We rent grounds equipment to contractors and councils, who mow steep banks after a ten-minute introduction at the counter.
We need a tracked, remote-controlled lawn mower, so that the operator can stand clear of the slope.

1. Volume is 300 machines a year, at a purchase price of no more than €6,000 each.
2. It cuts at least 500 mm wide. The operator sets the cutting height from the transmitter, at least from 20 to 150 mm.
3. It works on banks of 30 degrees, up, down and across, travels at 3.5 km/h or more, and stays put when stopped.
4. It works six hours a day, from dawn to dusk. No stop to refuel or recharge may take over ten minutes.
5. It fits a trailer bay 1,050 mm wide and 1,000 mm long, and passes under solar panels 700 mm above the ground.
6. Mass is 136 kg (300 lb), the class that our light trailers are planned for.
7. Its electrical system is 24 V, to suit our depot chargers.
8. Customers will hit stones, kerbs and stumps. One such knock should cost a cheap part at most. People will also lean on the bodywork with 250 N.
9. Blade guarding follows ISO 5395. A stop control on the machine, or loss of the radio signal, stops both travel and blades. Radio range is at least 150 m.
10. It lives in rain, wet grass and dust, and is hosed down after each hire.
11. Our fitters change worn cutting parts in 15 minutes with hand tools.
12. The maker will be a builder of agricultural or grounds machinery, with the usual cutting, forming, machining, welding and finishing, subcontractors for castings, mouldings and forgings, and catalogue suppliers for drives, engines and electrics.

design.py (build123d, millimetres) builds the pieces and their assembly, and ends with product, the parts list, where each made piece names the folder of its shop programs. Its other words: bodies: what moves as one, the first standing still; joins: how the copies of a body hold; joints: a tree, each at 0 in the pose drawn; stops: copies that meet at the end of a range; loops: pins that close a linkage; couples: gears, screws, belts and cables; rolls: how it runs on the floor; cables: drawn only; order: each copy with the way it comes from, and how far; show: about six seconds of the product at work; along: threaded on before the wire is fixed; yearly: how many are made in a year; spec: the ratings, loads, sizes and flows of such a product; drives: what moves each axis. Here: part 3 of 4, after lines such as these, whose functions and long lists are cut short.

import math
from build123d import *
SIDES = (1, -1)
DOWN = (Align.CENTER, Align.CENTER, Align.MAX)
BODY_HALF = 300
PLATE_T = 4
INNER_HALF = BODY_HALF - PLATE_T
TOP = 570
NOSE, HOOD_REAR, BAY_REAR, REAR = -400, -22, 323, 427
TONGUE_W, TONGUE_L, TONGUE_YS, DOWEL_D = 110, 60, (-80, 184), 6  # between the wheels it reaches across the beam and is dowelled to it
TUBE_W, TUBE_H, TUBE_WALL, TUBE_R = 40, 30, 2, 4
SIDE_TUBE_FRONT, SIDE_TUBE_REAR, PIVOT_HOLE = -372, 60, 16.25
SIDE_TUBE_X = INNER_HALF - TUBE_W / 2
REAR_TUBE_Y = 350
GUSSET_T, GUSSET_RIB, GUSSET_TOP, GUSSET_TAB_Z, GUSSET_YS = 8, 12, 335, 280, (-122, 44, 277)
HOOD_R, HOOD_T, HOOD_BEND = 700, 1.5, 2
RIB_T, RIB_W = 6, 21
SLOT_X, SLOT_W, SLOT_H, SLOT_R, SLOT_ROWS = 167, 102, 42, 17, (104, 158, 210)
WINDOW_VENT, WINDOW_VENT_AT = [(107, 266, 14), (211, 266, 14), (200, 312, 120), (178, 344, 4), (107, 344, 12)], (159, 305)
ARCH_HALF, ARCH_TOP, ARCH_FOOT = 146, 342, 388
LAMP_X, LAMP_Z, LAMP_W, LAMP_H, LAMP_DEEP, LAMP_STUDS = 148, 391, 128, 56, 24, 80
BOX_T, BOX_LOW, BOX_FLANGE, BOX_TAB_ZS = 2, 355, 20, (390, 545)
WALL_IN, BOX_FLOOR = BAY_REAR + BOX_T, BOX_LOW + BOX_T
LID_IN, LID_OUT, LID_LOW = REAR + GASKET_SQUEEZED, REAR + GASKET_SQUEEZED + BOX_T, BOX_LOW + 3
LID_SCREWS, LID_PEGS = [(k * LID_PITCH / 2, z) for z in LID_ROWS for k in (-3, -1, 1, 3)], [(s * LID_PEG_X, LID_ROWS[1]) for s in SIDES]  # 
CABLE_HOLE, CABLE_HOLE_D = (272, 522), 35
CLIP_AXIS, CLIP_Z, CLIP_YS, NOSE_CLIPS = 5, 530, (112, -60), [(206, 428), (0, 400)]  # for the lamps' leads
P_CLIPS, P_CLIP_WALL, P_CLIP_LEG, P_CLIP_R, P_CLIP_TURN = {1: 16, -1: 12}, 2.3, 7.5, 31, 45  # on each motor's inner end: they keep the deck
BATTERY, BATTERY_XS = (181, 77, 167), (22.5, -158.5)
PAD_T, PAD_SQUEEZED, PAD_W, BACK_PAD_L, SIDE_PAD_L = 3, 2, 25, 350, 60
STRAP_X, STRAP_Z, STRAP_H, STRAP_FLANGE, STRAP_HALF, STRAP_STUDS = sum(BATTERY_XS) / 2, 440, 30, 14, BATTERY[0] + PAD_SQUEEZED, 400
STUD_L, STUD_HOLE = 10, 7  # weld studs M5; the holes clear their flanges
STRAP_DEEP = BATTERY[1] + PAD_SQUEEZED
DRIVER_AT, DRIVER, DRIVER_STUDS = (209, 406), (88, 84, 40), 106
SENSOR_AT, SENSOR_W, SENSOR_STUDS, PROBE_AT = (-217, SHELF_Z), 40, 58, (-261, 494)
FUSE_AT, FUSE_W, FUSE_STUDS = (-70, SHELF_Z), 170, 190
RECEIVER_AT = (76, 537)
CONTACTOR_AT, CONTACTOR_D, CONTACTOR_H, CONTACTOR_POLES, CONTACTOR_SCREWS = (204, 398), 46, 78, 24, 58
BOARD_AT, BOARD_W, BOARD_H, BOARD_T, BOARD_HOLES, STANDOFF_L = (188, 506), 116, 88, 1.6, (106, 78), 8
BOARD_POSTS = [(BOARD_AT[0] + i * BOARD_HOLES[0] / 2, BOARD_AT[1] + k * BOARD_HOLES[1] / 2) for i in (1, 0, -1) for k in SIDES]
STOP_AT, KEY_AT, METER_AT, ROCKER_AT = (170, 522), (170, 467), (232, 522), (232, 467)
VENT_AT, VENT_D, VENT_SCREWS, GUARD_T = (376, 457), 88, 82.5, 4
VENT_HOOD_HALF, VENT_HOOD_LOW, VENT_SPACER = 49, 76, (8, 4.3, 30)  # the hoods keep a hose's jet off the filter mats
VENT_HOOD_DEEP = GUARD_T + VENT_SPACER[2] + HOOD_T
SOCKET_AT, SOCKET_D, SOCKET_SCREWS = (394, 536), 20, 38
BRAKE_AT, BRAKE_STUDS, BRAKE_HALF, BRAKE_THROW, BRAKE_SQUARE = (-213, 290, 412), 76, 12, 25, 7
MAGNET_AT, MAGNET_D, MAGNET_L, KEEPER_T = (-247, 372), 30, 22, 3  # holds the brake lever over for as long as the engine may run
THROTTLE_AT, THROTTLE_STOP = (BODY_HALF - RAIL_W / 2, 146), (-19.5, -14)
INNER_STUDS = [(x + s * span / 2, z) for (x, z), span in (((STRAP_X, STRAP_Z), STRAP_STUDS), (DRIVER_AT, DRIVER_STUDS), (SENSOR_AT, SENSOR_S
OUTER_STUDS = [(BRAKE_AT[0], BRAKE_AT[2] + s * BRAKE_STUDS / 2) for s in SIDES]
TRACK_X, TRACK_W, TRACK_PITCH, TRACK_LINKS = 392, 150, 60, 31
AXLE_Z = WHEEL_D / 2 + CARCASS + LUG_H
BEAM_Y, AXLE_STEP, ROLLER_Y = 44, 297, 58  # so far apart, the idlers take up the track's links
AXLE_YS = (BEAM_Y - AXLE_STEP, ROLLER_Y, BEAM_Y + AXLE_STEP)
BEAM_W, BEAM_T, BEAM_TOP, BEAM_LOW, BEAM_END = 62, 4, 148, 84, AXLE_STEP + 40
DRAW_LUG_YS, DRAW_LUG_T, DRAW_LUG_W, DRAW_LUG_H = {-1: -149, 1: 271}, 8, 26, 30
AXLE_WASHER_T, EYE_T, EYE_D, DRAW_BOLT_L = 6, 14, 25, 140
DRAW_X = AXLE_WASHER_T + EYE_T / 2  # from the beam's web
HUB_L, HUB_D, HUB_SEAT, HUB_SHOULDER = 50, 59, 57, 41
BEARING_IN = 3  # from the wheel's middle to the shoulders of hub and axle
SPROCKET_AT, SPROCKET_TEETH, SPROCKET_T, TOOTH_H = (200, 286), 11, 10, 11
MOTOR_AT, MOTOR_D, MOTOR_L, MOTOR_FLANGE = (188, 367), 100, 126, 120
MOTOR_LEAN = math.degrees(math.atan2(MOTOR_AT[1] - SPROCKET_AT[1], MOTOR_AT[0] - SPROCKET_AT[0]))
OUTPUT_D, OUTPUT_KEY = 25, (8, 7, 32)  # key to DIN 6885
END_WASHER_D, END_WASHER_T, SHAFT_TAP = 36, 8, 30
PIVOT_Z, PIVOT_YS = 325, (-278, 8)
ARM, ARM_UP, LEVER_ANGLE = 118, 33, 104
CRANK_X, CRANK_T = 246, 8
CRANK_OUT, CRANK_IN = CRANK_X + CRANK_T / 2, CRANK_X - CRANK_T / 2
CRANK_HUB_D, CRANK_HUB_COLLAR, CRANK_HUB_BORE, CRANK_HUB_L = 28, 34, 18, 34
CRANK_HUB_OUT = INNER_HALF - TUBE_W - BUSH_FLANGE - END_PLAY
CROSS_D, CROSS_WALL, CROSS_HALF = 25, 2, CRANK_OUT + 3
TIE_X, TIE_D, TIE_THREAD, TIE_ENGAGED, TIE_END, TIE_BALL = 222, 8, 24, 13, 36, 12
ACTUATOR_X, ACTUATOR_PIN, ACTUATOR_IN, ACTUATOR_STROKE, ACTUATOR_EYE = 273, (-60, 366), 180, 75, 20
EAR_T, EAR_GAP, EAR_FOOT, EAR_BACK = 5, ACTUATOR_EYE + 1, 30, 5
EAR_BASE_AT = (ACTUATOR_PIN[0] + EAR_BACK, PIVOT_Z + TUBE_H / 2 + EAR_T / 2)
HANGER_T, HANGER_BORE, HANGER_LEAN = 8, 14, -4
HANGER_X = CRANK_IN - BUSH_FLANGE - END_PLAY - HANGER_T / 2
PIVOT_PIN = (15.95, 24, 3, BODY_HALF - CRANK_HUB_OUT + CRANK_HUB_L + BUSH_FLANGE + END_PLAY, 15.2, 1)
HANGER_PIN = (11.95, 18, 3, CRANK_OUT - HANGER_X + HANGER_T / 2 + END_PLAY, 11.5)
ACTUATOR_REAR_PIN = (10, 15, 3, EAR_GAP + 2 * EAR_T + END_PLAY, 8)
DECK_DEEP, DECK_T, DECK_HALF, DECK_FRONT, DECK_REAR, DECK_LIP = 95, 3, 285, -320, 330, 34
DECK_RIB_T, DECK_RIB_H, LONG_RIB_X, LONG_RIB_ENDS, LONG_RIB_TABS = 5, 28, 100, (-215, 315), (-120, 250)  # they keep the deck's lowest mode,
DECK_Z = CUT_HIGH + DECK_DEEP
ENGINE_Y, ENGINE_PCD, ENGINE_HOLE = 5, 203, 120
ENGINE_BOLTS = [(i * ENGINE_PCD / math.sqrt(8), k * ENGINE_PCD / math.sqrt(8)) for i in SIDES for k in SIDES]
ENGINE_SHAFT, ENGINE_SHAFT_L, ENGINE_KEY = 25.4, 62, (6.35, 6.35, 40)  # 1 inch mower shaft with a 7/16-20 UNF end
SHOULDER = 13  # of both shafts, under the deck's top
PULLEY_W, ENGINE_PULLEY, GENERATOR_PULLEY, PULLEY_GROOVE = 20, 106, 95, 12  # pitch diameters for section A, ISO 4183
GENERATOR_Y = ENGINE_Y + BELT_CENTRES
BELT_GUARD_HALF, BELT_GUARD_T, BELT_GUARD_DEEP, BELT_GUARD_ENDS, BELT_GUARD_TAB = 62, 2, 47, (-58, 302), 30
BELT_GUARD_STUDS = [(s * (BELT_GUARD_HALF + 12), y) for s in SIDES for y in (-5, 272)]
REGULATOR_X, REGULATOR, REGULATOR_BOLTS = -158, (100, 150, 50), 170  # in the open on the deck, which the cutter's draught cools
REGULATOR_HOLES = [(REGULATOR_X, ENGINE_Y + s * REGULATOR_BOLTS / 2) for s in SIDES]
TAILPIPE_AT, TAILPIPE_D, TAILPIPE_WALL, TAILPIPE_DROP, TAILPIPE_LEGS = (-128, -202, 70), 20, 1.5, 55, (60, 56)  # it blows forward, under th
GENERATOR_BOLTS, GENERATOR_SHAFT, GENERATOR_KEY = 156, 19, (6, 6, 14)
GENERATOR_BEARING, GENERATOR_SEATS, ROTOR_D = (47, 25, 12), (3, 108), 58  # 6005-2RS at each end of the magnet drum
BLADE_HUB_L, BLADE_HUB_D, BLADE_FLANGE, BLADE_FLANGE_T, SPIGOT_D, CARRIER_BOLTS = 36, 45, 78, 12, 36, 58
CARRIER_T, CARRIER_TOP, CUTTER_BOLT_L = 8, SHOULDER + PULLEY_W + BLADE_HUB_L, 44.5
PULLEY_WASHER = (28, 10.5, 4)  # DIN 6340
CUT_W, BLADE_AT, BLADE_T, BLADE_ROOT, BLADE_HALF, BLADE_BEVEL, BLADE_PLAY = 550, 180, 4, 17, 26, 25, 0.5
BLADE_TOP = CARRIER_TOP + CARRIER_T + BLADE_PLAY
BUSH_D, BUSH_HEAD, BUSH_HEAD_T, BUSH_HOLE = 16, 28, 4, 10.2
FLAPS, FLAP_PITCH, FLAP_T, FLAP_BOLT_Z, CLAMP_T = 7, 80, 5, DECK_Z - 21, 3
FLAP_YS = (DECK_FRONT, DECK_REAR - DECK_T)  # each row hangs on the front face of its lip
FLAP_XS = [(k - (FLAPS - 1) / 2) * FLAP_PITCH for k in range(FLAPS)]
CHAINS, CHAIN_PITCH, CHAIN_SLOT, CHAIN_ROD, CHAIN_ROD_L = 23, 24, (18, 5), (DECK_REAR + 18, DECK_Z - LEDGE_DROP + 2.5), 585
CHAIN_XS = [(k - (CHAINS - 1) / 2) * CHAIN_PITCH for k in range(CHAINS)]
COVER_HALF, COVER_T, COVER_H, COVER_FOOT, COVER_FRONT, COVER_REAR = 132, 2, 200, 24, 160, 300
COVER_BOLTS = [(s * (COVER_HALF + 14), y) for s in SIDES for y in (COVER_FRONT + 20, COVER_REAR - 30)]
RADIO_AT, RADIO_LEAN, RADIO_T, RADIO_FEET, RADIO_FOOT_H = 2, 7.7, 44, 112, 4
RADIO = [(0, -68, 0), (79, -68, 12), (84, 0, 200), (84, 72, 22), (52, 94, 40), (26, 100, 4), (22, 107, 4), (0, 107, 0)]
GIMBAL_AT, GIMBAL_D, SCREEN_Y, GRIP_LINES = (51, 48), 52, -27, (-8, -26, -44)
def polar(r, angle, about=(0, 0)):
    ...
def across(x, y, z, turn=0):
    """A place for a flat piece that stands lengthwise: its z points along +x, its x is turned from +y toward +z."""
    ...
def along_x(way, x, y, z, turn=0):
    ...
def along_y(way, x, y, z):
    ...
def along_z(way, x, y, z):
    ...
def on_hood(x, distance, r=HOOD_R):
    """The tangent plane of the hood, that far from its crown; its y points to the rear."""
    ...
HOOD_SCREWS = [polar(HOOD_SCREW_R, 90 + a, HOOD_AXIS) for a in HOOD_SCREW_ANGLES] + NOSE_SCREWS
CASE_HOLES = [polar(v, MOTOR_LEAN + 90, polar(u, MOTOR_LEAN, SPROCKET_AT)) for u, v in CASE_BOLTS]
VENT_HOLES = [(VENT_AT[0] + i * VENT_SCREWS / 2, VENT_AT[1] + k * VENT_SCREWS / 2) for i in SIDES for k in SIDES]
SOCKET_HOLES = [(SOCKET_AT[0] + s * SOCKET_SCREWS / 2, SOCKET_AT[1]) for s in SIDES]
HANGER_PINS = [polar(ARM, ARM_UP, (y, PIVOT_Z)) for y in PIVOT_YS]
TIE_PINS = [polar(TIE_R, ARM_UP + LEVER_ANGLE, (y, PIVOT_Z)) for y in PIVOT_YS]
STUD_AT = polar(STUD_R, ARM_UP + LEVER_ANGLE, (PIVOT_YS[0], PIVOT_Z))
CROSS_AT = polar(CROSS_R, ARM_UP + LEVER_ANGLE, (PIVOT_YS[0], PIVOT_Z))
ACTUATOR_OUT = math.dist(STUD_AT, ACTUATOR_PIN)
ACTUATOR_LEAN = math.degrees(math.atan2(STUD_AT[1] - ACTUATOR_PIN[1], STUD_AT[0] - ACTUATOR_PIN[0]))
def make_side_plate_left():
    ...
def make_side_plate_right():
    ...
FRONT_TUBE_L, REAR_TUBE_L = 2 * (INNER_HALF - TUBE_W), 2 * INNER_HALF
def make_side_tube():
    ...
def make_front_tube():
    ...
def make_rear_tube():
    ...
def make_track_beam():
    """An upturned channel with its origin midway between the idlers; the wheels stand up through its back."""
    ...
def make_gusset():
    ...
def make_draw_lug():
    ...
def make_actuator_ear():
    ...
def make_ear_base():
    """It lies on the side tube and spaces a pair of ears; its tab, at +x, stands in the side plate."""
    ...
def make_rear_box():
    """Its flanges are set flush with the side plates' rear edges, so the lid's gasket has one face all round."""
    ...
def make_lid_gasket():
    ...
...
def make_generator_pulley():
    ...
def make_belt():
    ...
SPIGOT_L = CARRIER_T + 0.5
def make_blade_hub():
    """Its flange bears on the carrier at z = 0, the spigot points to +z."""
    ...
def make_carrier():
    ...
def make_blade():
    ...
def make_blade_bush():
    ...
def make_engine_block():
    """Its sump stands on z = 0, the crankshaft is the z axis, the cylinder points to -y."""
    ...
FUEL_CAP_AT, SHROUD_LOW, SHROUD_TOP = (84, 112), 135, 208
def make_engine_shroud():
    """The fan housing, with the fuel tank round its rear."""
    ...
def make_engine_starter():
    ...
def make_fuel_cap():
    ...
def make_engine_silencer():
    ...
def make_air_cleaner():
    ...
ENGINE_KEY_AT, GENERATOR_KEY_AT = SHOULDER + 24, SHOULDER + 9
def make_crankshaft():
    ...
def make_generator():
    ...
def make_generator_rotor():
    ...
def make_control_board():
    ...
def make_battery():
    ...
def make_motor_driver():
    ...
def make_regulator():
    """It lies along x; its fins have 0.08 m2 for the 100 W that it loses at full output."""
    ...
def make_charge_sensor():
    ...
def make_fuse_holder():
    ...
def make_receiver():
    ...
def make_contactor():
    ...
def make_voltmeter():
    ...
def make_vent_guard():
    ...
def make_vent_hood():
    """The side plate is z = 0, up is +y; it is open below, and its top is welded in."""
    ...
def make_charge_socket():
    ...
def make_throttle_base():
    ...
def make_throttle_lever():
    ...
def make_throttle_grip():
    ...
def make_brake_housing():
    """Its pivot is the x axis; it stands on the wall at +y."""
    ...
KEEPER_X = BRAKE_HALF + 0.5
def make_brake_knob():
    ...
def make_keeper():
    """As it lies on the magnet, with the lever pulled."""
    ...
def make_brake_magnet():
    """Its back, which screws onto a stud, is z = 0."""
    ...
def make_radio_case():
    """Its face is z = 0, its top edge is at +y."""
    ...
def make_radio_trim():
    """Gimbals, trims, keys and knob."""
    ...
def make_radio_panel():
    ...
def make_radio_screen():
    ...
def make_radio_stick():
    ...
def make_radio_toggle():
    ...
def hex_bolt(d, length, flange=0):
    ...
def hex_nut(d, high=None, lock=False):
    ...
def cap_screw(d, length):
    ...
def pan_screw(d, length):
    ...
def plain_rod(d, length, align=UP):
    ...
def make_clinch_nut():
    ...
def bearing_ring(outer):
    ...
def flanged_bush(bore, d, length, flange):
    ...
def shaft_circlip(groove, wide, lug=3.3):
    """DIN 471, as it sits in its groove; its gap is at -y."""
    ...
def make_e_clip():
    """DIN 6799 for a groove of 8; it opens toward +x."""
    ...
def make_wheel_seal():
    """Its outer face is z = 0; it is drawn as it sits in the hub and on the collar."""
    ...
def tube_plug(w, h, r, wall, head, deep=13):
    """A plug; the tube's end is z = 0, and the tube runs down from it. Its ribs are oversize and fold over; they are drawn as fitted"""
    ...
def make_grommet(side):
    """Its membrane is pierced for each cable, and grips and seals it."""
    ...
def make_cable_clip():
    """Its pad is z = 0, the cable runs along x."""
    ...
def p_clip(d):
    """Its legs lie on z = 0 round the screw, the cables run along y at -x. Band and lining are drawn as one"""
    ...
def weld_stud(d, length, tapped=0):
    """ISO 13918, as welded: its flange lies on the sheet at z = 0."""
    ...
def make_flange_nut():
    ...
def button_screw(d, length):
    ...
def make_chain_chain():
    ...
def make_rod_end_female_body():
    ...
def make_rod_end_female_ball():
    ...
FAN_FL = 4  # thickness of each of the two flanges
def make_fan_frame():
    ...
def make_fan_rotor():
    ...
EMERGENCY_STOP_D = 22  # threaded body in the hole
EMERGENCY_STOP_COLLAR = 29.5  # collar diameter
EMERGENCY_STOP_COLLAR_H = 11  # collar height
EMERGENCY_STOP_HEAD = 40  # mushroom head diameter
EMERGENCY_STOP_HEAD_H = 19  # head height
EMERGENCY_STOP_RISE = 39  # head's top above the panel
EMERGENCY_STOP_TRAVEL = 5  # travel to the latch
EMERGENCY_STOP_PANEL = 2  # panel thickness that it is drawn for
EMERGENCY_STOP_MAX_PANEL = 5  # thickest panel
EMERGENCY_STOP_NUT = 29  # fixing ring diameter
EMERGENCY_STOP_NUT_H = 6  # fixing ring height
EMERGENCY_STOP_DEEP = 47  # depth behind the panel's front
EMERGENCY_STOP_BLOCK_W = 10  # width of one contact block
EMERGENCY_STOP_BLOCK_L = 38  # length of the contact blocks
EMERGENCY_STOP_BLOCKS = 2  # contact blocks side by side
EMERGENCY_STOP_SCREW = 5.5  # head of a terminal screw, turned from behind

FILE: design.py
def make_emergency_stop_body():
    with BuildPart() as body:
        Cylinder(EMERGENCY_STOP_COLLAR / 2, EMERGENCY_STOP_COLLAR_H, align=(Align.CENTER, Align.CENTER, Align.MIN))
        fillet(body.edges().group_by(Axis.Z)[-1], 1.2)
        Cylinder(EMERGENCY_STOP_D / 2, EMERGENCY_STOP_MAX_PANEL + EMERGENCY_STOP_NUT_H + 2, rotation=(180, 0, 0), align=(Align.CENTER, Align.CENTER, Align.MIN))
        with Locations((0, 0, EMERGENCY_STOP_COLLAR_H)):
            Cylinder(0.41 * EMERGENCY_STOP_D + 0.15, 2 * EMERGENCY_STOP_TRAVEL + 2, mode=Mode.SUBTRACT)  # the head's stem slides here
    return body.part


def make_emergency_stop_head():
    with BuildPart() as head:
        with Locations((0, 0, EMERGENCY_STOP_RISE - EMERGENCY_STOP_HEAD_H / 2)):
            Cylinder(EMERGENCY_STOP_HEAD / 2, EMERGENCY_STOP_HEAD_H)
        fillet(head.edges().group_by(Axis.Z)[-1], 0.5 * EMERGENCY_STOP_HEAD_H)
        fillet(head.edges().group_by(Axis.Z)[0], 1.5)
        with Locations((0, 0, EMERGENCY_STOP_COLLAR_H - 0.8)):
            Cylinder(0.41 * EMERGENCY_STOP_D, EMERGENCY_STOP_RISE - EMERGENCY_STOP_COLLAR_H - 2, align=(Align.CENTER, Align.CENTER, Align.MIN))
        with BuildSketch(Plane.XY.offset(EMERGENCY_STOP_RISE)):  # arrows that show the way to turn
            for a in (0, 120, 240):
                SlotArc(CenterArc((0, 0), 0.19 * EMERGENCY_STOP_HEAD, a, 60), 0.035 * EMERGENCY_STOP_HEAD)
                with Locations(Location(polar(0.19 * EMERGENCY_STOP_HEAD, a), a + 30)):
                    RegularPolygon(0.07 * EMERGENCY_STOP_HEAD, 3)
        extrude(amount=-0.7, mode=Mode.SUBTRACT)
    return head.part


def make_emergency_stop_nut():
    with BuildPart() as nut:
        with Locations((0, 0, -EMERGENCY_STOP_PANEL - EMERGENCY_STOP_NUT_H / 2)):
            Cylinder(EMERGENCY_STOP_NUT / 2, EMERGENCY_STOP_NUT_H)
            with PolarLocations(EMERGENCY_STOP_NUT / 2, 12):
                Cylinder(0.05 * EMERGENCY_STOP_NUT, EMERGENCY_STOP_NUT_H, mode=Mode.SUBTRACT)
            Cylinder(EMERGENCY_STOP_D / 2, EMERGENCY_STOP_NUT_H, mode=Mode.SUBTRACT)
    return nut.part


def make_emergency_stop_contacts():
    top = -EMERGENCY_STOP_MAX_PANEL - EMERGENCY_STOP_NUT_H - 2
    with BuildPart() as contacts:
        with Locations((0, 0, top - 3)):
            Box(EMERGENCY_STOP_COLLAR, EMERGENCY_STOP_COLLAR, 6)  # coupling on the body's end
        fillet(contacts.edges().filter_by(Axis.Z), 2)
        with Locations((0, 0, (top - 6 - EMERGENCY_STOP_DEEP) / 2)):
            with GridLocations(EMERGENCY_STOP_BLOCK_W, 0, EMERGENCY_STOP_BLOCKS, 1):
                Box(EMERGENCY_STOP_BLOCK_W - 0.3, EMERGENCY_STOP_BLOCK_L, EMERGENCY_STOP_DEEP + top - 6)
        with GridLocations(EMERGENCY_STOP_BLOCK_W, EMERGENCY_STOP_BLOCK_L, EMERGENCY_STOP_BLOCKS, 2):
            with Locations((0, 0, 8 - EMERGENCY_STOP_DEEP)):
                Box(4.5, 12, 4.5, mode=Mode.SUBTRACT)  # the wire goes in at the block's end
        with GridLocations(EMERGENCY_STOP_BLOCK_W, EMERGENCY_STOP_BLOCK_L - 10, EMERGENCY_STOP_BLOCKS, 2):
            with Locations((0, 0, -EMERGENCY_STOP_DEEP)):
                Cylinder(EMERGENCY_STOP_SCREW / 2 + 0.5, 6, mode=Mode.SUBTRACT)
            with Locations((0, 0, 2.2 - EMERGENCY_STOP_DEEP)):
                Cylinder(EMERGENCY_STOP_SCREW / 2, 2.4)  # terminal screw, sunk
            with Locations((0, 0, 1 - EMERGENCY_STOP_DEEP)):
                Box(EMERGENCY_STOP_SCREW, 1, 1.6, mode=Mode.SUBTRACT)
    return contacts.part


KEY_SELECTOR_SWITCH_BEZEL = 30  # bezel diameter
KEY_SELECTOR_SWITCH_RIM = 9  # bezel height above the panel
KEY_SELECTOR_SWITCH_FACE = 19  # diameter of the turning part in the bezel
KEY_SELECTOR_SWITCH_TALL = 42  # highest point above the panel
KEY_SELECTOR_SWITCH_OFF = 45  # the key when off, left of upright
KEY_SELECTOR_SWITCH_PANEL = 2  # panel thickness that the nut is drawn for
KEY_SELECTOR_SWITCH_BLOCKS = 2  # contact blocks, side by side
KEY_SELECTOR_SWITCH_DEPTH = 45  # depth behind the panel's front, without wires


def make_key_selector_switch_head():
    with BuildPart() as head:
        with Locations((0, 0, KEY_SELECTOR_SWITCH_RIM / 2)):
            Cylinder(KEY_SELECTOR_SWITCH_BEZEL / 2, KEY_SELECTOR_SWITCH_RIM)
        chamfer(head.edges().group_by(Axis.Z)[-1], 1.5)
        with Locations((0, 0, -8)):
            Cylinder(11, 16)  # M22 barrel through the panel
        with Locations((0, 11.5, -0.4 * KEY_SELECTOR_SWITCH_PANEL)):
            Box(3, 2.4, 0.8 * KEY_SELECTOR_SWITCH_PANEL)  # lug that sits in the hole's notch
        with Locations((0, 0, KEY_SELECTOR_SWITCH_RIM / 2 + 1)):
            Cylinder(KEY_SELECTOR_SWITCH_FACE / 2 + 0.15, KEY_SELECTOR_SWITCH_RIM - 2, mode=Mode.SUBTRACT)  # pocket for the turning part
        with Locations((0, 0, -9)):
            Cylinder(8, 14, mode=Mode.SUBTRACT)
    return head.part


def make_key_selector_switch_nut():
    with BuildPart() as nut:
        with Locations((0, 0, -KEY_SELECTOR_SWITCH_PANEL - 2.5)):
            Cylinder(14.3, 5)
            Cylinder(11, 5, mode=Mode.SUBTRACT)
            with PolarLocations(14.6, 12):
                Cylinder(1.2, 5, mode=Mode.SUBTRACT)  # grips for the ring spanner
    return nut.part


def make_key_selector_switch_lock():
    with BuildPart() as lock:
        with Locations((0, 0, KEY_SELECTOR_SWITCH_RIM / 2 + 1.75)):
            Cylinder(KEY_SELECTOR_SWITCH_FACE / 2, KEY_SELECTOR_SWITCH_RIM - 0.5)
        chamfer(lock.edges().group_by(Axis.Z)[-1], 0.6)
        with Locations((0, 0, (KEY_SELECTOR_SWITCH_RIM + KEY_SELECTOR_SWITCH_TALL) / 2 - 6)):
            Box(2, 8, KEY_SELECTOR_SWITCH_TALL - KEY_SELECTOR_SWITCH_RIM - 12)  # the key's blade
        with BuildSketch(Plane.YZ):
            with Locations((0, KEY_SELECTOR_SWITCH_TALL - 10)):
                RectangleRounded(24, 20, 7)
            with Locations((0, KEY_SELECTOR_SWITCH_TALL - 5)):
                Circle(2.5, mode=Mode.SUBTRACT)  # for a key ring
        extrude(amount=1, both=True)
    return lock.part


def make_key_selector_switch_contacts():
    deep = KEY_SELECTOR_SWITCH_DEPTH - 20
    with BuildPart() as block:
        with Locations((0, 0, -16)):
            Box(30, 34, 8)  # carrier, pushed onto the barrel
        with Locations((0, 0, -14)):
            Cylinder(11, 4, mode=Mode.SUBTRACT)
        with Locations((0, 0, -20 - deep / 2)):
            with GridLocations(20, 1, KEY_SELECTOR_SWITCH_BLOCKS, 1):
                Box(9.8, 40, deep)
        with Locations((0, 0, -KEY_SELECTOR_SWITCH_DEPTH)):
            with GridLocations(20, 30, KEY_SELECTOR_SWITCH_BLOCKS, 2):
                Cylinder(3.3, 8, mode=Mode.SUBTRACT)
        with Locations((0, 0, -KEY_SELECTOR_SWITCH_DEPTH + 3)):
            with GridLocations(20, 30, KEY_SELECTOR_SWITCH_BLOCKS, 2):
                Cylinder(2.9, 2)  # terminal screws
                with Locations((0, 0, -1)):
                    Box(5, 0.8, 1.2, mode=Mode.SUBTRACT)
        with Locations((0, 0, -KEY_SELECTOR_SWITCH_DEPTH + 8)):
            with GridLocations(20, 40, KEY_SELECTOR_SWITCH_BLOCKS, 2):
                Box(5, 8, 4, mode=Mode.SUBTRACT)  # wire entries
    return block.part


ROCKER_SWITCH_L = 21  # rim length, in front of the panel
ROCKER_SWITCH_W = 15  # rim width
ROCKER_SWITCH_RIM = 2  # rim thickness
ROCKER_SWITCH_CUT_L = 19.2  # cut-out length
ROCKER_SWITCH_CUT_W = 13  # cut-out width
ROCKER_SWITCH_PANEL_MIN = 0.8  # thinnest panel
ROCKER_SWITCH_PANEL_MAX = 2.5  # thickest panel
ROCKER_SWITCH_DEPTH = 12.5  # body depth behind the panel's front, without the tabs
ROCKER_SWITCH_TILT = 10  # tilt of the rocker to either side
ROCKER_SWITCH_TAB_W = 4.8  # width of the push-on tabs
ROCKER_SWITCH_TAB_L = 7.5  # length of the tabs
ROCKER_SWITCH_TABS = [[0, 0], [7, 0]]  # tabs' places, x and y


def make_rocker_switch_housing():
    with BuildPart() as housing:
        with Locations((0, 0, ROCKER_SWITCH_RIM / 2)):
            Box(ROCKER_SWITCH_L, ROCKER_SWITCH_W, ROCKER_SWITCH_RIM)
        fillet(housing.edges().filter_by(Axis.Z), 1)
        chamfer(housing.faces().sort_by(Axis.Z)[-1].edges(), 0.5)
        with Locations((0, 0, -ROCKER_SWITCH_DEPTH / 2)):
            Box(ROCKER_SWITCH_CUT_L - 0.3, ROCKER_SWITCH_CUT_W - 0.3, ROCKER_SWITCH_DEPTH)
        with BuildSketch(Plane.XZ):  # snap wedges at both ends; their slopes take every panel thickness
            end = ROCKER_SWITCH_CUT_L / 2 - 0.2
            Polygon((end, -ROCKER_SWITCH_PANEL_MIN), (end + 0.75, -ROCKER_SWITCH_PANEL_MAX - 0.4), (end, -ROCKER_SWITCH_DEPTH * 0.65), align=None)
            mirror(about=Plane.YZ)
        extrude(amount=ROCKER_SWITCH_CUT_W * 0.22, both=True)
        with Locations((0, 0, -2.5 - ROCKER_SWITCH_L / 10)):  # well for the rocker
            Box(ROCKER_SWITCH_CUT_L - 2.3, ROCKER_SWITCH_CUT_W - 1.7, ROCKER_SWITCH_L, align=(Align.CENTER, Align.CENTER, Align.MIN), mode=Mode.SUBTRACT)
        with Locations(Location((0, 0, ROCKER_SWITCH_RIM / 2), (90, 0, 0))):
            Cylinder(0.65, ROCKER_SWITCH_CUT_W - 0.8, mode=Mode.SUBTRACT)  # the rocker's pivots snap in here
        with Locations(*[(x, y, -ROCKER_SWITCH_DEPTH - ROCKER_SWITCH_TAB_L / 2) for x, y in ROCKER_SWITCH_TABS]):
            Box(0.8, ROCKER_SWITCH_TAB_W, ROCKER_SWITCH_TAB_L)
        with Locations(*[Location((x, y, -ROCKER_SWITCH_DEPTH - ROCKER_SWITCH_TAB_L * 0.6), (0, 90, 0)) for x, y in ROCKER_SWITCH_TABS]):
            Cylinder(ROCKER_SWITCH_TAB_W / 7, 2, mode=Mode.SUBTRACT)
    return housing.part


def make_rocker_switch_rocker():
    r, slope = ROCKER_SWITCH_CUT_L / 2 - 1.3, math.tan(math.radians(ROCKER_SWITCH_TILT))
    top = ROCKER_SWITCH_RIM / 2 + 0.3  # height of the V's bottom above the pivot
    with BuildPart() as level:
        with BuildSketch(Plane.XZ):
            Circle(r)
            Polygon((0, top), (r, top + r * slope), (r, -2), (-r, -2), (-r, top + r * slope), align=None, mode=Mode.INTERSECT)
        extrude(amount=ROCKER_SWITCH_CUT_W / 2 - 1, both=True)
        with Locations(Location((0, 0, 0), (90, 0, 0))):
            Cylinder(0.6, ROCKER_SWITCH_CUT_W - 0.9)
        with BuildSketch(Plane(Location((0.55 * r, 0, top + 0.55 * r * slope), (0, -ROCKER_SWITCH_TILT, 0)))):
            Rectangle(r * 0.4, 0.6)  # I: on
        extrude(amount=-0.2, mode=Mode.SUBTRACT)
        with BuildSketch(Plane(Location((-0.55 * r, 0, top + 0.55 * r * slope), (0, ROCKER_SWITCH_TILT, 0)))):
            Circle(r * 0.2)  # O: off
            Circle(r * 0.2 - 0.5, mode=Mode.SUBTRACT)
        extrude(amount=-0.2, mode=Mode.SUBTRACT)
    with BuildPart() as rocker:
        with Locations(Location((0, 0, ROCKER_SWITCH_RIM / 2), (0, -ROCKER_SWITCH_TILT, 0))):
            add(level.part)
    return rocker.part


# ---------------------------------------------------------------- Assembly

WHEELS = [(s * TRACK_X, y) for s in SIDES for y in AXLE_YS]
# Each face of a beam's web that carries a draw bolt: which way it looks, its x, and which end of the beam
DRAWS = [(way, s * TRACK_X + way * BEAM_W / 2, end) for s in SIDES for end in (-1, 1) for way in SIDES]
MID_BOLTS = [(way, s * TRACK_X + way * BEAM_W / 2) for s in SIDES for way in SIDES]
CRANKS = [(s, y) for y in PIVOT_YS for s in SIDES]
HANGERS = [(s, *pin) for pin in HANGER_PINS for s in SIDES]
TIES = [(s, *pin) for pin in TIE_PINS for s in SIDES]
BLADE_YS = [ENGINE_Y + s * BLADE_AT for s in SIDES]
CUTTER_TURN = 90
RADIO_PLACE = Location(on_hood(RADIO_AT, HOOD_R * math.radians(RADIO_LEAN), math.sqrt((HOOD_R + RADIO_FOOT_H) ** 2 - (RADIO_FEET / 2) ** 2) + RADIO_T))
SHOULDER_AT, SHOULDER_WAY = [(a + b) / 2 for a, b in zip(RADIO[3][:2], RADIO[4][:2])], (RADIO[4][1] - RADIO[3][1], RADIO[3][0] - RADIO[4][0])  # the transmitter's upper corners
P_CLIP_ANGLE = MOTOR_LEAN + P_CLIP_TURN

if __name__ == "__main__":
    side_tube, beam, gusset, draw_lug, ear = make_side_tube(), make_track_beam(), make_gusset(), make_draw_lug(), make_actuator_ear()
    ear_base, dowel, long_rib, cross_rib, clamp_bar = make_ear_base(), plain_rod(DOWEL_D, BEAM_T + PLATE_T), make_long_rib(), make_cross_rib(), make_clamp_bar()
    rib, slot_mesh, window_mesh, lamp_base, lamp_rim, lamp_lens = make_hood_rib(), make_slot_mesh(), make_window_mesh(), make_lamp_base(), make_lamp_rim(), make_lamp_lens()
    track, disc, wheel_hub, axle, axle_washer, draw_bolt = make_track(), make_wheel_disc(), make_wheel_hub(), make_axle(), make_axle_washer(), make_draw_bolt()
    inner_ring, outer_ring, wheel_seal, axle_collar = bearing_ring(False), bearing_ring(True), make_wheel_seal(), make_axle_collar()
    sprocket, sprocket_hub, end_washer, output_key = make_sprocket(), make_sprocket_hub(), make_end_washer(), parallel_key(OUTPUT_KEY)
    gear_case, track_motor, motor_brake, gearmotor_shaft = make_gear_case(), make_track_motor(), make_motor_brake(), make_gearmotor_shaft()
    front_crank, rear_crank, crank_hub, crank_stud, hanger = make_front_crank(), make_rear_crank(), make_crank_hub(), make_crank_stud(), make_hanger()
    pivot_pin, hanger_pin, actuator_pin, tie_rod, tie_spacer = make_pivot_pin(), make_hanger_pin(), make_actuator_pin(), make_tie_rod(), make_tie_spacer()
    pivot_bush, hanger_bush, rod_end, rod_end_ball = flanged_bush(16, CRANK_HUB_BORE, 17, 24), flanged_bush(12, HANGER_BORE, 9, 20), make_rod_end_female_body(), make_rod_end_female_ball()
    circlip_16, circlip_12, e_clip = shaft_circlip(15.2, 2.2, 3.7), shaft_circlip(11.5, 1.8), make_e_clip()
    actuator_housing, actuator_cap, actuator_rod = make_actuator_housing(), make_actuator_cap(), make_actuator_rod()
    flap, chain, blade, blade_bush = make_flap(), make_chain_chain(), make_blade(), make_blade_bush()
    generator_bearing, side_plug, cross_plug = plain_washer(*GENERATOR_BEARING), tube_plug(TUBE_W, TUBE_H, TUBE_R, TUBE_WALL, 5), tube_plug(CROSS_D, CROSS_D, CROSS_D / 2, CROSS_WALL, 4)
    battery, side_pad, cable_clip, vent_guard, radio_stick, radio_toggle = make_battery(), battery_pad(SIDE_PAD_L), make_cable_clip(), make_vent_guard(), make_radio_stick(), make_radio_toggle()
    stud, standoff, flange_nut, clinch_nut = weld_stud(5, STUD_L), weld_stud(5, STANDOFF_L, 3), make_flange_nut(), make_clinch_nut()
    washer_m6, case_screw, carrier_bolt, bolt_m6x16 = plain_washer(12, 6.4, 1.6), button_screw(8, 16), hex_bolt(8, 20, 18), hex_bolt(6, 16)
    bolt_m12x40, bolt_m12x25, bolt_m10x30, bolt_m8x35, bolt_m6x20, flange_bolt = hex_bolt(12, 40), hex_bolt(12, 25), hex_bolt(10, 30), hex_bolt(8, 35), hex_bolt(6, 20), hex_bolt(8, 16, 18)
    nut_m12, thin_nut_m8, thin_nut_m5, lock_nuts = hex_nut(12), hex_nut(8, 4), hex_nut(5, 2.7), {d: hex_nut(d, lock=True) for d in (4, 5, 6, 10)}
    hood_screw, screw_m5x8, screw_m4x50, screw_m4x14, screw_m3x6 = cap_screw(6, 12), pan_screw(5, 8), pan_screw(4, 50), pan_screw(4, 14), pan_screw(3, 6)
    vent_hood, vent_spacer = make_vent_hood(), plain_washer(*VENT_SPACER)

    lamps = [along_y(-1, s * LAMP_X, NOSE, LAMP_Z) for s in SIDES]
    gearmotors = [along_x(s, s * BODY_HALF, *SPROCKET_AT, MOTOR_LEAN) for s in SIDES]

    bearings = [along_x(way, x + way * BEARING_IN, y, AXLE_Z) for x, y in WHEELS for way in SIDES]
    actuators = [across(s * ACTUATOR_X, *ACTUATOR_PIN, ACTUATOR_LEAN) for s in SIDES]
    rod_ends = [Location(Plane((s * TIE_X, y, z), x_dir=(0, 0, 1), z_dir=(0, way, 0))) for (s, y, z), way in zip(TIES, (-1, -1, 1, 1))]
    engine = Location((0, ENGINE_Y, DECK_Z))
    cutter = engine * Rot(Z=CUTTER_TURN)
    shaft_down, generator_down = cutter * Rot(X=180), along_z(-1, 0, GENERATOR_Y, DECK_Z)
    blades = [cutter * Rot(Z=turn) * Pos(BLADE_AT, 0, -BLADE_TOP) for turn in (0, 180)]
    throttle = Location((*THROTTLE_AT, TOP))
    throttle_arm = throttle * Rot(Z=-12)
    stop, key, rocker = (along_y(1, x, LID_OUT, z) for x, z in (STOP_AT, KEY_AT, ROCKER_AT))
    fan = along_x(-1, INNER_HALF, *VENT_AT)
    clips = {s: along_x(-s, s * (BODY_HALF - MOTOR_L), *polar(P_CLIP_R, P_CLIP_ANGLE, MOTOR_AT), P_CLIP_ANGLE + 180) for s in SIDES}
    shoulders = [Location(Plane((s * SHOULDER_AT[0], SHOULDER_AT[1], -RADIO_T / 3), z_dir=(s * SHOULDER_WAY[0], SHOULDER_WAY[1], 0))) for s in SIDES]

    assembly = Compound(children=[
        make_side_plate_left(),  # Side plate left-1
        make_side_plate_right(),  # Side plate right-1
        make_rear_box(),  # Rear box-1
        *[along_y(1, s * SIDE_TUBE_X, SIDE_TUBE_FRONT, PIVOT_Z) * side_tube for s in SIDES],  # Side tube
        *[along_y(way, s * SIDE_TUBE_X, y, PIVOT_Z) * side_plug for way, y in ((-1, SIDE_TUBE_FRONT), (1, SIDE_TUBE_REAR)) for s in SIDES],  # Side tube plug
        along_x(1, -FRONT_TUBE_L / 2, SIDE_TUBE_FRONT + TUBE_W / 2, PIVOT_Z) * make_front_tube(),  # Front tube-1
        along_x(1, -REAR_TUBE_L / 2, REAR_TUBE_Y, BOX_LOW - TUBE_H / 2) * make_rear_tube(),  # Rear tube-1
        *[Location((s * TRACK_X, BEAM_Y, AXLE_Z)) * beam for s in SIDES],  # Track beam
        *[Location((s * TRACK_X, y, BEAM_TOP - BEAM_T)) * dowel for s in SIDES for y in TONGUE_YS],  # Beam dowel
        *[along_y(-s, s * BODY_HALF, y, BEAM_TOP + PLATE_T) * gusset for s in SIDES for y in GUSSET_YS],  # Gusset
        *[along_y(-way, x, DRAW_LUG_YS[end], AXLE_Z) * draw_lug for way, x, end in DRAWS],  # Draw lug
        *[Location((s * ACTUATOR_X, *EAR_BASE_AT), (0, 0, 90 - 90 * s)) * ear_base for s in SIDES],  # Ear base
        *[across(s * ACTUATOR_X + way * (EAR_GAP + EAR_T) / 2, *ACTUATOR_PIN) * ear for s in SIDES for way in SIDES],  # Actuator ear

        make_hood(),  # Hood-1
        *[across(s * (INNER_HALF - RIB_T / 2), 0, 0) * rib for s in SIDES],  # Hood rib
        *[mesh_place(s * SLOT_X, row, SLOT_MESH) * slot_mesh for s in SIDES for row in SLOT_ROWS],  # Slot mesh
        mesh_place(0, SLOT_ROWS[2], CENTRE_MESH) * make_centre_mesh(),  # Centre mesh-1
        *[mesh_place(s * WINDOW_VENT_AT[0], WINDOW_VENT_AT[1], WINDOW_MESH) * window_mesh for s in SIDES],  # Window mesh
        mesh_place(0, (ARCH_TOP + ARCH_FOOT) / 2, ARCH_MESH) * make_arch_mesh(),  # Arch mesh-1
        *[along_x(s, s * BODY_HALF, *place) * washer_m6 for s in SIDES for place in HOOD_SCREWS],  # Hood washer
        *[along_x(s, s * (BODY_HALF + 1.6), *place) * hood_screw for s in SIDES for place in HOOD_SCREWS],  # Hood screw
        *[place * lamp_base for place in lamps],  # Lamp base
        *[place * lamp_rim for place in lamps],  # Lamp rim
        *[place * lamp_lens for place in lamps],  # Lamp lens
        *[along_y(1, s * LAMP_X + way * LAMP_STUDS / 2, NOSE + HOOD_T, LAMP_Z) * lock_nuts[5] for s in SIDES for way in SIDES],  # Lock nut M5

        *[Location((s * TRACK_X, 0, 0)) * track for s in SIDES],  # Track
        *[across(x, y, AXLE_Z) * disc for x, y in WHEELS],  # Wheel disc
        *[across(x, y, AXLE_Z) * wheel_hub for x, y in WHEELS],  # Wheel hub
        *[across(x, y, AXLE_Z) * axle for x, y in WHEELS],  # Axle
        *[along_x(-way, x + way * (BEAM_W / 2 - BEAM_T), y, AXLE_Z) * axle_collar for x, y in WHEELS for way in SIDES],  # Axle collar
        *[place * inner_ring for place in bearings],  # Bearing inner ring
        *[place * outer_ring for place in bearings],  # Bearing outer ring
        *[along_x(-way, x + way * HUB_L / 2, y, AXLE_Z) * wheel_seal for x, y in WHEELS for way in SIDES],  # Wheel seal
        *[along_x(way, x, BEAM_Y + end * AXLE_STEP, AXLE_Z) * axle_washer for way, x, end in DRAWS],  # Axle washer
        *[along_x(way, x, ROLLER_Y, AXLE_Z) * axle_washer for way, x in MID_BOLTS],  # Axle washer
        *[across(x + way * DRAW_X, BEAM_Y + end * AXLE_STEP, AXLE_Z, 90 + 90 * end) * draw_bolt for way, x, end in DRAWS],  # Draw bolt
        *[along_y(face * end, x + way * DRAW_X, DRAW_LUG_YS[end] + end * face * DRAW_LUG_T / 2, AXLE_Z) * Rot(Z=90) * nut_m12 for face in SIDES for way, x, end in DRAWS],  # Draw nut
        *[along_x(way, x + way * (AXLE_WASHER_T + EYE_T), BEAM_Y + end * AXLE_STEP, AXLE_Z) * bolt_m12x40 for way, x, end in DRAWS],  # Idler bolt
        *[along_x(way, x + way * AXLE_WASHER_T, ROLLER_Y, AXLE_Z) * bolt_m12x25 for way, x in MID_BOLTS],  # Roller bolt
        *[place * gear_case for place in gearmotors],  # Gear case
        *[place * track_motor for place in gearmotors],  # Track motor
        *[place * motor_brake for place in gearmotors],  # Motor brake
        *[place * gearmotor_shaft for place in gearmotors],  # Gearmotor shaft
        *[along_x(-s, s * INNER_HALF, *place) * case_screw for s in SIDES for place in CASE_HOLES],  # Case screw
        *[place * key_place(OUTPUT_D, OUTPUT_KEY, TRACK_X - BODY_HALF) * output_key for place in gearmotors],  # Sprocket key
        *[place * Pos(Z=TRACK_X - BODY_HALF) * sprocket_hub for place in gearmotors],  # Sprocket hub
        *[across(s * TRACK_X, *SPROCKET_AT, SPROCKET_TURN) * sprocket for s in SIDES],  # Sprocket
        *[place * Pos(Z=OUTPUT_END + 1) * end_washer for place in gearmotors],  # End washer
        *[place * Pos(Z=OUTPUT_END + 1 + END_WASHER_T) * bolt_m10x30 for place in gearmotors],  # End bolt

        *[across(s * CRANK_X, PIVOT_YS[0], PIVOT_Z, ARM_UP) * front_crank for s in SIDES],  # Front crank
        *[across(s * CRANK_X, PIVOT_YS[1], PIVOT_Z, ARM_UP) * rear_crank for s in SIDES],  # Rear crank
        *[along_x(-s, s * CRANK_HUB_OUT, y, PIVOT_Z) * crank_hub for s, y in CRANKS],  # Crank hub
        across(0, *CROSS_AT) * make_cross_tube(),  # Cross tube-1
        *[along_x(s, s * CROSS_HALF, *CROSS_AT) * cross_plug for s in SIDES],  # Cross tube plug
        *[along_x(s, s * (CRANK_OUT + STUD_COLLAR), *STUD_AT) * crank_stud for s in SIDES],  # Crank stud
        *[along_x(s, s * CRANK_HUB_OUT, y, PIVOT_Z) * pivot_bush for s, y in CRANKS],  # Pivot bush
        *[along_x(-s, s * (CRANK_HUB_OUT - CRANK_HUB_L), y, PIVOT_Z) * pivot_bush for s, y in CRANKS],  # Pivot bush
        *[along_x(-s, s * BODY_HALF, y, PIVOT_Z) * pivot_pin for s, y in CRANKS],  # Pivot pin
        *[along_x(-s, s * (BODY_HALF - PIVOT_PIN[3]), y, PIVOT_Z) * circlip_16 for s, y in CRANKS],  # Pivot circlip
        *[place * actuator_housing for place in actuators],  # Actuator housing
        *[place * actuator_cap for place in actuators],  # Actuator cap
        *[place * Pos(X=ACTUATOR_OUT) * actuator_rod for place in actuators],  # Actuator rod
        *[along_x(s, s * (ACTUATOR_X - EAR_GAP / 2 - EAR_T), *ACTUATOR_PIN) * actuator_pin for s in SIDES],  # Actuator pin
        *[along_x(s, s * (ACTUATOR_X - EAR_GAP / 2 - EAR_T + ACTUATOR_REAR_PIN[3]), *ACTUATOR_PIN, -90) * e_clip for s in SIDES],  # Actuator clip
        *[along_x(s, s * (ACTUATOR_X + EAR_GAP / 2), *STUD_AT, -90) * e_clip for s in SIDES],  # Actuator clip
        *[along_y(1, s * TIE_X, (TIE_PINS[0][0] + TIE_PINS[1][0]) / 2, TIE_PINS[0][1]) * tie_rod for s in SIDES],  # Tie rod
        *[place * rod_end for place in rod_ends],  # Rod end
        *[place * rod_end_ball for place in rod_ends],  # Rod end ball
        *[place * Pos(Z=-TIE_END - 4) * thin_nut_m8 for place in rod_ends],  # Tie nut
        *[along_x(-s, s * CRANK_IN, y, z) * tie_spacer for s, y, z in TIES],  # Tie spacer
        *[along_x(-s, s * (TIE_X - TIE_BALL / 2), y, z) * bolt_m8x35 for s, y, z in TIES],  # Tie bolt
        *[along_x(s, s * (CRANK_OUT - HANGER_PIN[3]), y, z) * hanger_pin for s, y, z in HANGERS],  # Hanger pin
        *[along_x(s, s * CRANK_OUT, y, z) * circlip_12 for s, y, z in HANGERS],  # Hanger circlip

        Location((0, 0, DECK_Z)) * make_deck(),  # Deck-1
        *[across(s * HANGER_X, y, z) * hanger for s, y, z in HANGERS],  # Hanger
        *[across(s * LONG_RIB_X, 0, DECK_Z) * long_rib for s in SIDES],  # Long rib
        *[along_y(-1, 0, y, DECK_Z) * cross_rib for y, _ in HANGER_PINS],  # Cross rib
        Location((0, 0, DECK_Z)) * make_belt_guard(),  # Belt guard-1
        *[along_z(-1, x, y, DECK_Z - DECK_T) * stud for x, y in BELT_GUARD_STUDS],  # Deck stud
        *[along_z(-1, x, y, DECK_Z - DECK_T - BELT_GUARD_T) * flange_nut for x, y in BELT_GUARD_STUDS],  # Guard nut
        Location((REGULATOR_X, ENGINE_Y, DECK_Z), (0, 0, 90)) * make_regulator(),  # Regulator-1
        *[along_x(s, s * (HANGER_X + HANGER_T / 2), y, z) * hanger_bush for s, y, z in HANGERS],  # Hanger bush
        Location((0, 0, DECK_Z)) * make_inner_cover(),  # Inner cover-1
        *[along_y(-1, x, y, FLAP_BOLT_Z) * flap for y in FLAP_YS for x in FLAP_XS],  # Flap
        *[along_y(-1, 0, y - FLAP_T, FLAP_BOLT_Z) * clamp_bar for y in FLAP_YS],  # Clamp bar
        *[along_y(-1, x, y - FLAP_T - CLAMP_T, FLAP_BOLT_Z) * bolt_m6x20 for y in FLAP_YS for x in FLAP_XS],  # Flap bolt
        *[along_z(1, x, y, DECK_Z + COVER_T) * bolt_m6x16 for x, y in COVER_BOLTS + REGULATOR_HOLES],  # Cover bolt
        *[along_y(1, x, y + DECK_T, FLAP_BOLT_Z) * lock_nuts[6] for y in FLAP_YS for x in FLAP_XS],  # Lock nut M6
        *[along_z(-1, x, y, DECK_Z - DECK_T) * lock_nuts[6] for x, y in COVER_BOLTS + REGULATOR_HOLES],  # Lock nut M6
        along_x(1, CHAIN_ROD_L / 2, *CHAIN_ROD) * plain_rod(5, CHAIN_ROD_L, DOWN),  # Chain rod-1
        *[along_x(s, s * DECK_HALF, *CHAIN_ROD) * lock_nuts[5] for s in SIDES],  # Lock nut M5
        *[along_x(-s, s * (DECK_HALF - DECK_T), *CHAIN_ROD) * thin_nut_m5 for s in SIDES],  # Rod nut
        *[Location((x, CHAIN_ROD[0], CHAIN_ROD[1] + 2.5), (0, 0, 90)) * chain for x in CHAIN_XS],  # Guard chain
        engine * make_engine_block(),  # Engine block-1
        engine * make_engine_shroud(),  # Engine shroud-1
        engine * make_engine_starter(),  # Engine starter-1
        engine * Pos(*FUEL_CAP_AT, SHROUD_TOP) * make_fuel_cap(),  # Fuel cap-1
        engine * make_engine_silencer(),  # Engine silencer-1
        engine * Pos(TAILPIPE_AT) * make_tailpipe(),  # Tailpipe-1
        engine * make_air_cleaner(),  # Air cleaner-1
        shaft_down * make_crankshaft(),  # Crankshaft-1
        *[along_z(-1, x, ENGINE_Y + y, DECK_Z - DECK_T) * flange_bolt for x, y in ENGINE_BOLTS],  # Flange bolt
        shaft_down * key_place(ENGINE_SHAFT, ENGINE_KEY, ENGINE_KEY_AT) * parallel_key(ENGINE_KEY),  # Engine key-1
        shaft_down * Pos(Z=SHOULDER + PULLEY_W / 2) * make_engine_pulley(),  # Engine pulley-1
        shaft_down * Pos(Z=CARRIER_TOP) * make_blade_hub(),  # Blade hub-1
        shaft_down * Pos(Z=CARRIER_TOP + SPIGOT_L) * end_washer,  # End washer-3
        shaft_down * Pos(Z=CARRIER_TOP + SPIGOT_L + END_WASHER_T) * hex_bolt(11.11, CUTTER_BOLT_L),  # Cutter bolt-1
        shaft_down * Pos(Z=CARRIER_TOP) * make_carrier(),  # Blade carrier-1
        *[shaft_down * Pos(0, s * CARRIER_BOLTS / 2, CARRIER_TOP + CARRIER_T) * carrier_bolt for s in SIDES],  # Carrier bolt
        *[place * blade for place in blades],  # Blade
        *[place * Pos(Z=-BLADE_T) * blade_bush for place in blades],  # Blade bush
        *[place * Pos(Z=-BLADE_T - BUSH_HEAD_T) * Rot(X=180) * bolt_m10x30 for place in blades],  # Blade bolt
        *[place * Pos(Z=BLADE_PLAY + CARRIER_T) * lock_nuts[10] for place in blades],  # Lock nut M10
        Location((0, GENERATOR_Y, DECK_Z)) * make_generator(),  # Generator-1
        generator_down * make_generator_rotor(),  # Generator rotor-1
        *[Location((0, GENERATOR_Y, DECK_Z + z)) * generator_bearing for z in GENERATOR_SEATS],  # Generator bearing
        *[along_z(-1, s * GENERATOR_BOLTS / 2, GENERATOR_Y, DECK_Z - DECK_T) * flange_bolt for s in SIDES],  # Flange bolt
        generator_down * key_place(GENERATOR_SHAFT, GENERATOR_KEY, GENERATOR_KEY_AT) * parallel_key(GENERATOR_KEY),  # Generator key-1
        generator_down * Pos(Z=SHOULDER + PULLEY_W / 2) * make_generator_pulley(),  # Generator pulley-1
        generator_down * Pos(Z=SHOULDER + PULLEY_W) * plain_washer(*PULLEY_WASHER),  # Pulley washer-1
        generator_down * Pos(Z=SHOULDER + PULLEY_W + PULLEY_WASHER[2]) * bolt_m10x30,  # End bolt-3
        engine * Pos(Z=-SHOULDER - PULLEY_W / 2) * make_belt(),  # Belt-1

        *[along_y(1, x, WALL_IN, z) * stud for x, z in INNER_STUDS],  # Wall stud
        *[along_y(-1, x, BAY_REAR, z) * stud for x, z in OUTER_STUDS + [MAGNET_AT]],  # Wall stud
        *[along_y(1, x, REAR, z) * stud for x, z in LID_PEGS],  # Lid peg
        *[along_y(1, x, WALL_IN + BOX_T, z) * flange_nut for x, z in INNER_STUDS],  # Flange nut
        *[along_y(-1, x, BAY_REAR - BOX_T, z) * flange_nut for x, z in OUTER_STUDS],  # Flange nut
        along_x(-1, BRAKE_AT[0] - KEEPER_X - KEEPER_T, *BRAKE_AT[1:]) * flange_nut,  # Flange nut-11
        along_y(1, PROBE_AT[0], WALL_IN, PROBE_AT[1]) * flange_nut,  # Flange nut-12
        *[along_y(1, x, WALL_IN, z) * standoff for x, z in BOARD_POSTS],  # Standoff
        along_y(1, BOARD_AT[0], WALL_IN + STANDOFF_L, BOARD_AT[1]) * make_control_board(),  # Control board-1
        *[along_y(1, x, WALL_IN + STANDOFF_L + BOARD_T, z) * screw_m3x6 for x, z in BOARD_POSTS],  # Board screw
        along_y(-1, CABLE_HOLE[0], BAY_REAR, CABLE_HOLE[1]) * make_grommet(1),  # Grommet left-1
        along_y(-1, -CABLE_HOLE[0], BAY_REAR, CABLE_HOLE[1]) * make_grommet(-1),  # Grommet right-1
        *[along_x(-1, INNER_HALF, y, CLIP_Z) * cable_clip for y in CLIP_YS],  # Cable clip
        *[along_y(1, x, NOSE + HOOD_T, z) * cable_clip for x, z in NOSE_CLIPS],  # Cable clip
        clips[1] * p_clip(P_CLIPS[1]),  # P-clip left-1
        clips[-1] * p_clip(P_CLIPS[-1]),  # P-clip right-1
        *[Location((x, WALL_IN + BATTERY[1] / 2, BOX_FLOOR)) * battery for x in BATTERY_XS],  # Battery
        Location((STRAP_X, WALL_IN, STRAP_Z)) * make_battery_strap(),  # Battery strap-1
        Location((STRAP_X, WALL_IN + STRAP_DEEP, STRAP_Z)) * battery_pad(BACK_PAD_L),  # Battery pad-1
        *[Location((STRAP_X + s * STRAP_HALF, WALL_IN + STRAP_DEEP / 2, STRAP_Z), (0, 0, -90 * s)) * side_pad for s in SIDES],  # Battery side pad
        along_y(1, DRIVER_AT[0], WALL_IN, DRIVER_AT[1]) * make_motor_driver(),  # Motor driver-1
        along_y(1, SENSOR_AT[0], WALL_IN, SENSOR_AT[1]) * make_charge_sensor(),  # Charge sensor-1
        along_y(1, FUSE_AT[0], WALL_IN, FUSE_AT[1]) * make_fuse_holder(),  # Main fuse-1
        along_y(1, RECEIVER_AT[0], WALL_IN, RECEIVER_AT[1]) * make_receiver(),  # Receiver-1
        Location((*CONTACTOR_AT, BOX_FLOOR)) * make_contactor(),  # Contactor-1
        *[along_z(-1, CONTACTOR_AT[0] + s * CONTACTOR_SCREWS / 2, CONTACTOR_AT[1], BOX_LOW) * screw_m5x8 for s in SIDES],  # Box screw
        fan * make_fan_frame(),  # Fan frame-1
        fan * make_fan_rotor(),  # Fan rotor-1
        *[along_x(s, s * BODY_HALF, *VENT_AT) * vent_guard for s in SIDES],  # Vent guard
        along_x(1, BODY_HALF, *SOCKET_AT) * make_charge_socket(),  # Charge socket-1
        *[along_x(s, s * BODY_HALF, *VENT_AT, 90 - 90 * s) * vent_hood for s in SIDES],  # Vent hood
        *[along_x(s, s * (BODY_HALF + GUARD_T), *place) * vent_spacer for s in SIDES for place in VENT_HOLES],  # Vent spacer
        *[along_x(s, s * (BODY_HALF + VENT_HOOD_DEEP), *place) * screw_m4x50 for s in SIDES for place in VENT_HOLES],  # Vent screw
        *[along_x(1, BODY_HALF + GUARD_T, *place) * screw_m4x14 for place in SOCKET_HOLES],  # Guard screw
        *[along_x(-1, INNER_HALF - FAN_FL, *place) * lock_nuts[4] for place in VENT_HOLES],  # Lock nut M4
        *[along_x(1, -INNER_HALF, *place) * lock_nuts[4] for place in VENT_HOLES],  # Lock nut M4
        *[along_x(-1, INNER_HALF, *place) * lock_nuts[4] for place in SOCKET_HOLES],  # Lock nut M4
        along_y(1, 0, LID_IN, 0) * make_box_lid(),  # Box lid-1
        along_y(-1, 0, LID_IN, 0) * make_lid_gasket(),  # Lid gasket-1
        *[along_y(1, x, REAR, z) * clinch_nut for x, z in LID_SCREWS],  # Clinch nut
        *[along_y(1, x, LID_OUT, z) * screw_m5x8 for x, z in LID_SCREWS],  # Box screw
        *[clips[s] * Pos(Z=2) * screw_m5x8 for s in SIDES],  # Box screw
        along_y(-1, PROBE_AT[0], BAY_REAR, PROBE_AT[1]) * screw_m5x8,  # Box screw-13
        stop * make_emergency_stop_body(),  # Stop button body-1
        stop * make_emergency_stop_head(),  # Stop button head-1
        stop * make_emergency_stop_nut(),  # Stop button nut-1
        stop * make_emergency_stop_contacts(),  # Stop button contacts-1
        key * make_key_selector_switch_head(),  # Key switch head-1
        key * Rot(Z=KEY_SELECTOR_SWITCH_OFF) * make_key_selector_switch_lock(),  # Key switch lock-1
        key * make_key_selector_switch_nut(),  # Key switch nut-1
        key * make_key_selector_switch_contacts(),  # Key switch contacts-1
        rocker * make_rocker_switch_housing(),  # Lamp switch housing-1
        rocker * make_rocker_switch_rocker(),  # Lamp switch rocker-1
        along_y(1, METER_AT[0], LID_OUT, METER_AT[1]) * make_voltmeter(),  # Voltmeter-1
        throttle * make_throttle_base(),  # Throttle base-1
        throttle_arm * make_throttle_lever(),  # Throttle lever-1
        throttle_arm * make_throttle_grip(),  # Throttle grip-1
        throttle * Pos(Z=19) * cap_screw(5, 30),  # Throttle screw-1
        along_z(-1, *THROTTLE_AT, TOP - PLATE_T) * lock_nuts[5],  # Lock nut M5-7
        Location(BRAKE_AT) * make_brake_housing(),  # Engine brake housing-1
        Location(BRAKE_AT) * make_brake_knob(),  # Engine brake knob-1
        Location(BRAKE_AT, (-BRAKE_THROW, 0, 0)) * make_keeper(),  # Keeper-1
        along_y(-1, MAGNET_AT[0], BAY_REAR, MAGNET_AT[1]) * make_brake_magnet(),  # Brake magnet-1

        RADIO_PLACE * make_radio_case(),  # Transmitter case-1
        RADIO_PLACE * make_radio_trim(),  # Transmitter keys-1
        RADIO_PLACE * make_radio_panel(),  # Transmitter panel-1
        RADIO_PLACE * make_radio_screen(),  # Transmitter screen-1
        *[RADIO_PLACE * Pos(s * GIMBAL_AT[0], GIMBAL_AT[1], -3) * radio_stick for s in SIDES],  # Transmitter stick
        *[RADIO_PLACE * Pos(s * 58, 81, 0) * radio_toggle for s in SIDES],  # Transmitter toggle
        *[RADIO_PLACE * place * radio_toggle for place in shoulders],  # Transmitter toggle
    ])


def copies(name, *numbers):
    return [f"{name}-{n}" for n in numbers]


def span(name, first, last):
    return copies(name, *range(first, last + 1))


def one(*names):
    return [f"{name}-1" for name in names]


def made(name, material, finish, **more):
    return {name: {"folder": name.lower().replace(" ", "_"), "material": material, "finish": finish, **more}}


def bought(what, material, parts, **more):
    """The parts of one bought unit, as name: (finish, grams) or (finish, grams, threads)."""
    return {name: {"bought": what, "material": material, "finish": finish, "grams": grams, **more, **({"threads": rest[0]} if rest else {})} for name, (finish, grams, *rest) in parts.items()}


def thread(male, d, pitch, start, end):
    return {"male": male, "d": d, "pitch": pitch, "from": start, "to": end}


def put(names, way=None, travel=40, **more):
    return {"put": [names] if isinstance(names, str) else names, **({"from": way, "travel": travel} if way else {}), **more}


def group(name, steps, way=None, travel=40, **more):
    return [{"group": name, "steps": steps}, put("@" + name, way, travel, **more)]


def hinge(name, on, moves, at, axis=(1, 0, 0), **more):
    return {"name": name, "type": "hinge", "on": on, "moves": moves, "at": at, "axis": axis, **more}


def cable(d, *corners, finish="black plastic"):
    """A cable through corners (x, y, z) on the frame or (body, x, y, z), bent to four diameters in the box and more loosely outside."""
    points, bodies = [Vector(*c[-3:]) for c in corners], [c[0] if len(c) > 3 else "frame" for c in corners]
    legs = [b - a for a, b in zip(points, points[1:])]
    turns = [0] + [round(math.tan(math.radians(a.get_angle(b)) / 2), 6) for a, b in zip(legs, legs[1:])] + [0]
    stops = [(bodies[0], points[0], legs[0])]
    for k in range(1, len(legs)):
        reach = turns[k] and turns[k] * min((4 if points[k].Y > BAY_REAR else 12) * d, legs[k - 1].length / (turns[k - 1] + turns[k]), legs[k].length / (turns[k] + turns[k + 1]))
        stops += [(bodies[k], points[k] - legs[k - 1].normalized() * reach, legs[k - 1]), (bodies[k], points[k] + legs[k].normalized() * reach, legs[k])]
    stops.append((bodies[-1], points[-1], legs[-1]))
    stops[1:-1] = [stop for stop, after in zip(stops[1:], stops[2:]) if min((after[1] - stop[1]).length, (stop[1] - points[0]).length) > d / 4]
    return {"d": d, "finish": finish, "through": [[body, [round(c, 1) for c in at], [round(c, 3) for c in way.normalized()]] for body, at, way in stops]}


STEEL, S355, YELLOW, BLACK, ZINC = "mild steel S235", "structural steel S355", "#eaa91e paint", "black paint", "zinc steel"
X, Y, Z = Vector(1, 0, 0), Vector(0, 1, 0), Vector(0, 0, 1)
HANDS = list(zip((1, 2), SIDES, ("left", "right")))

WHEEL_NAMES = [f"{side} {which}" for _, _, side in HANDS for which in ("front idler", "roller", "rear idler")]
ENGINE = one("Engine block", "Engine shroud", "Engine starter", "Fuel cap", "Engine silencer", "Air cleaner")
MESHES = span("Slot mesh", 1, 6) + span("Window mesh", 1, 2) + one("Centre mesh", "Arch mesh")
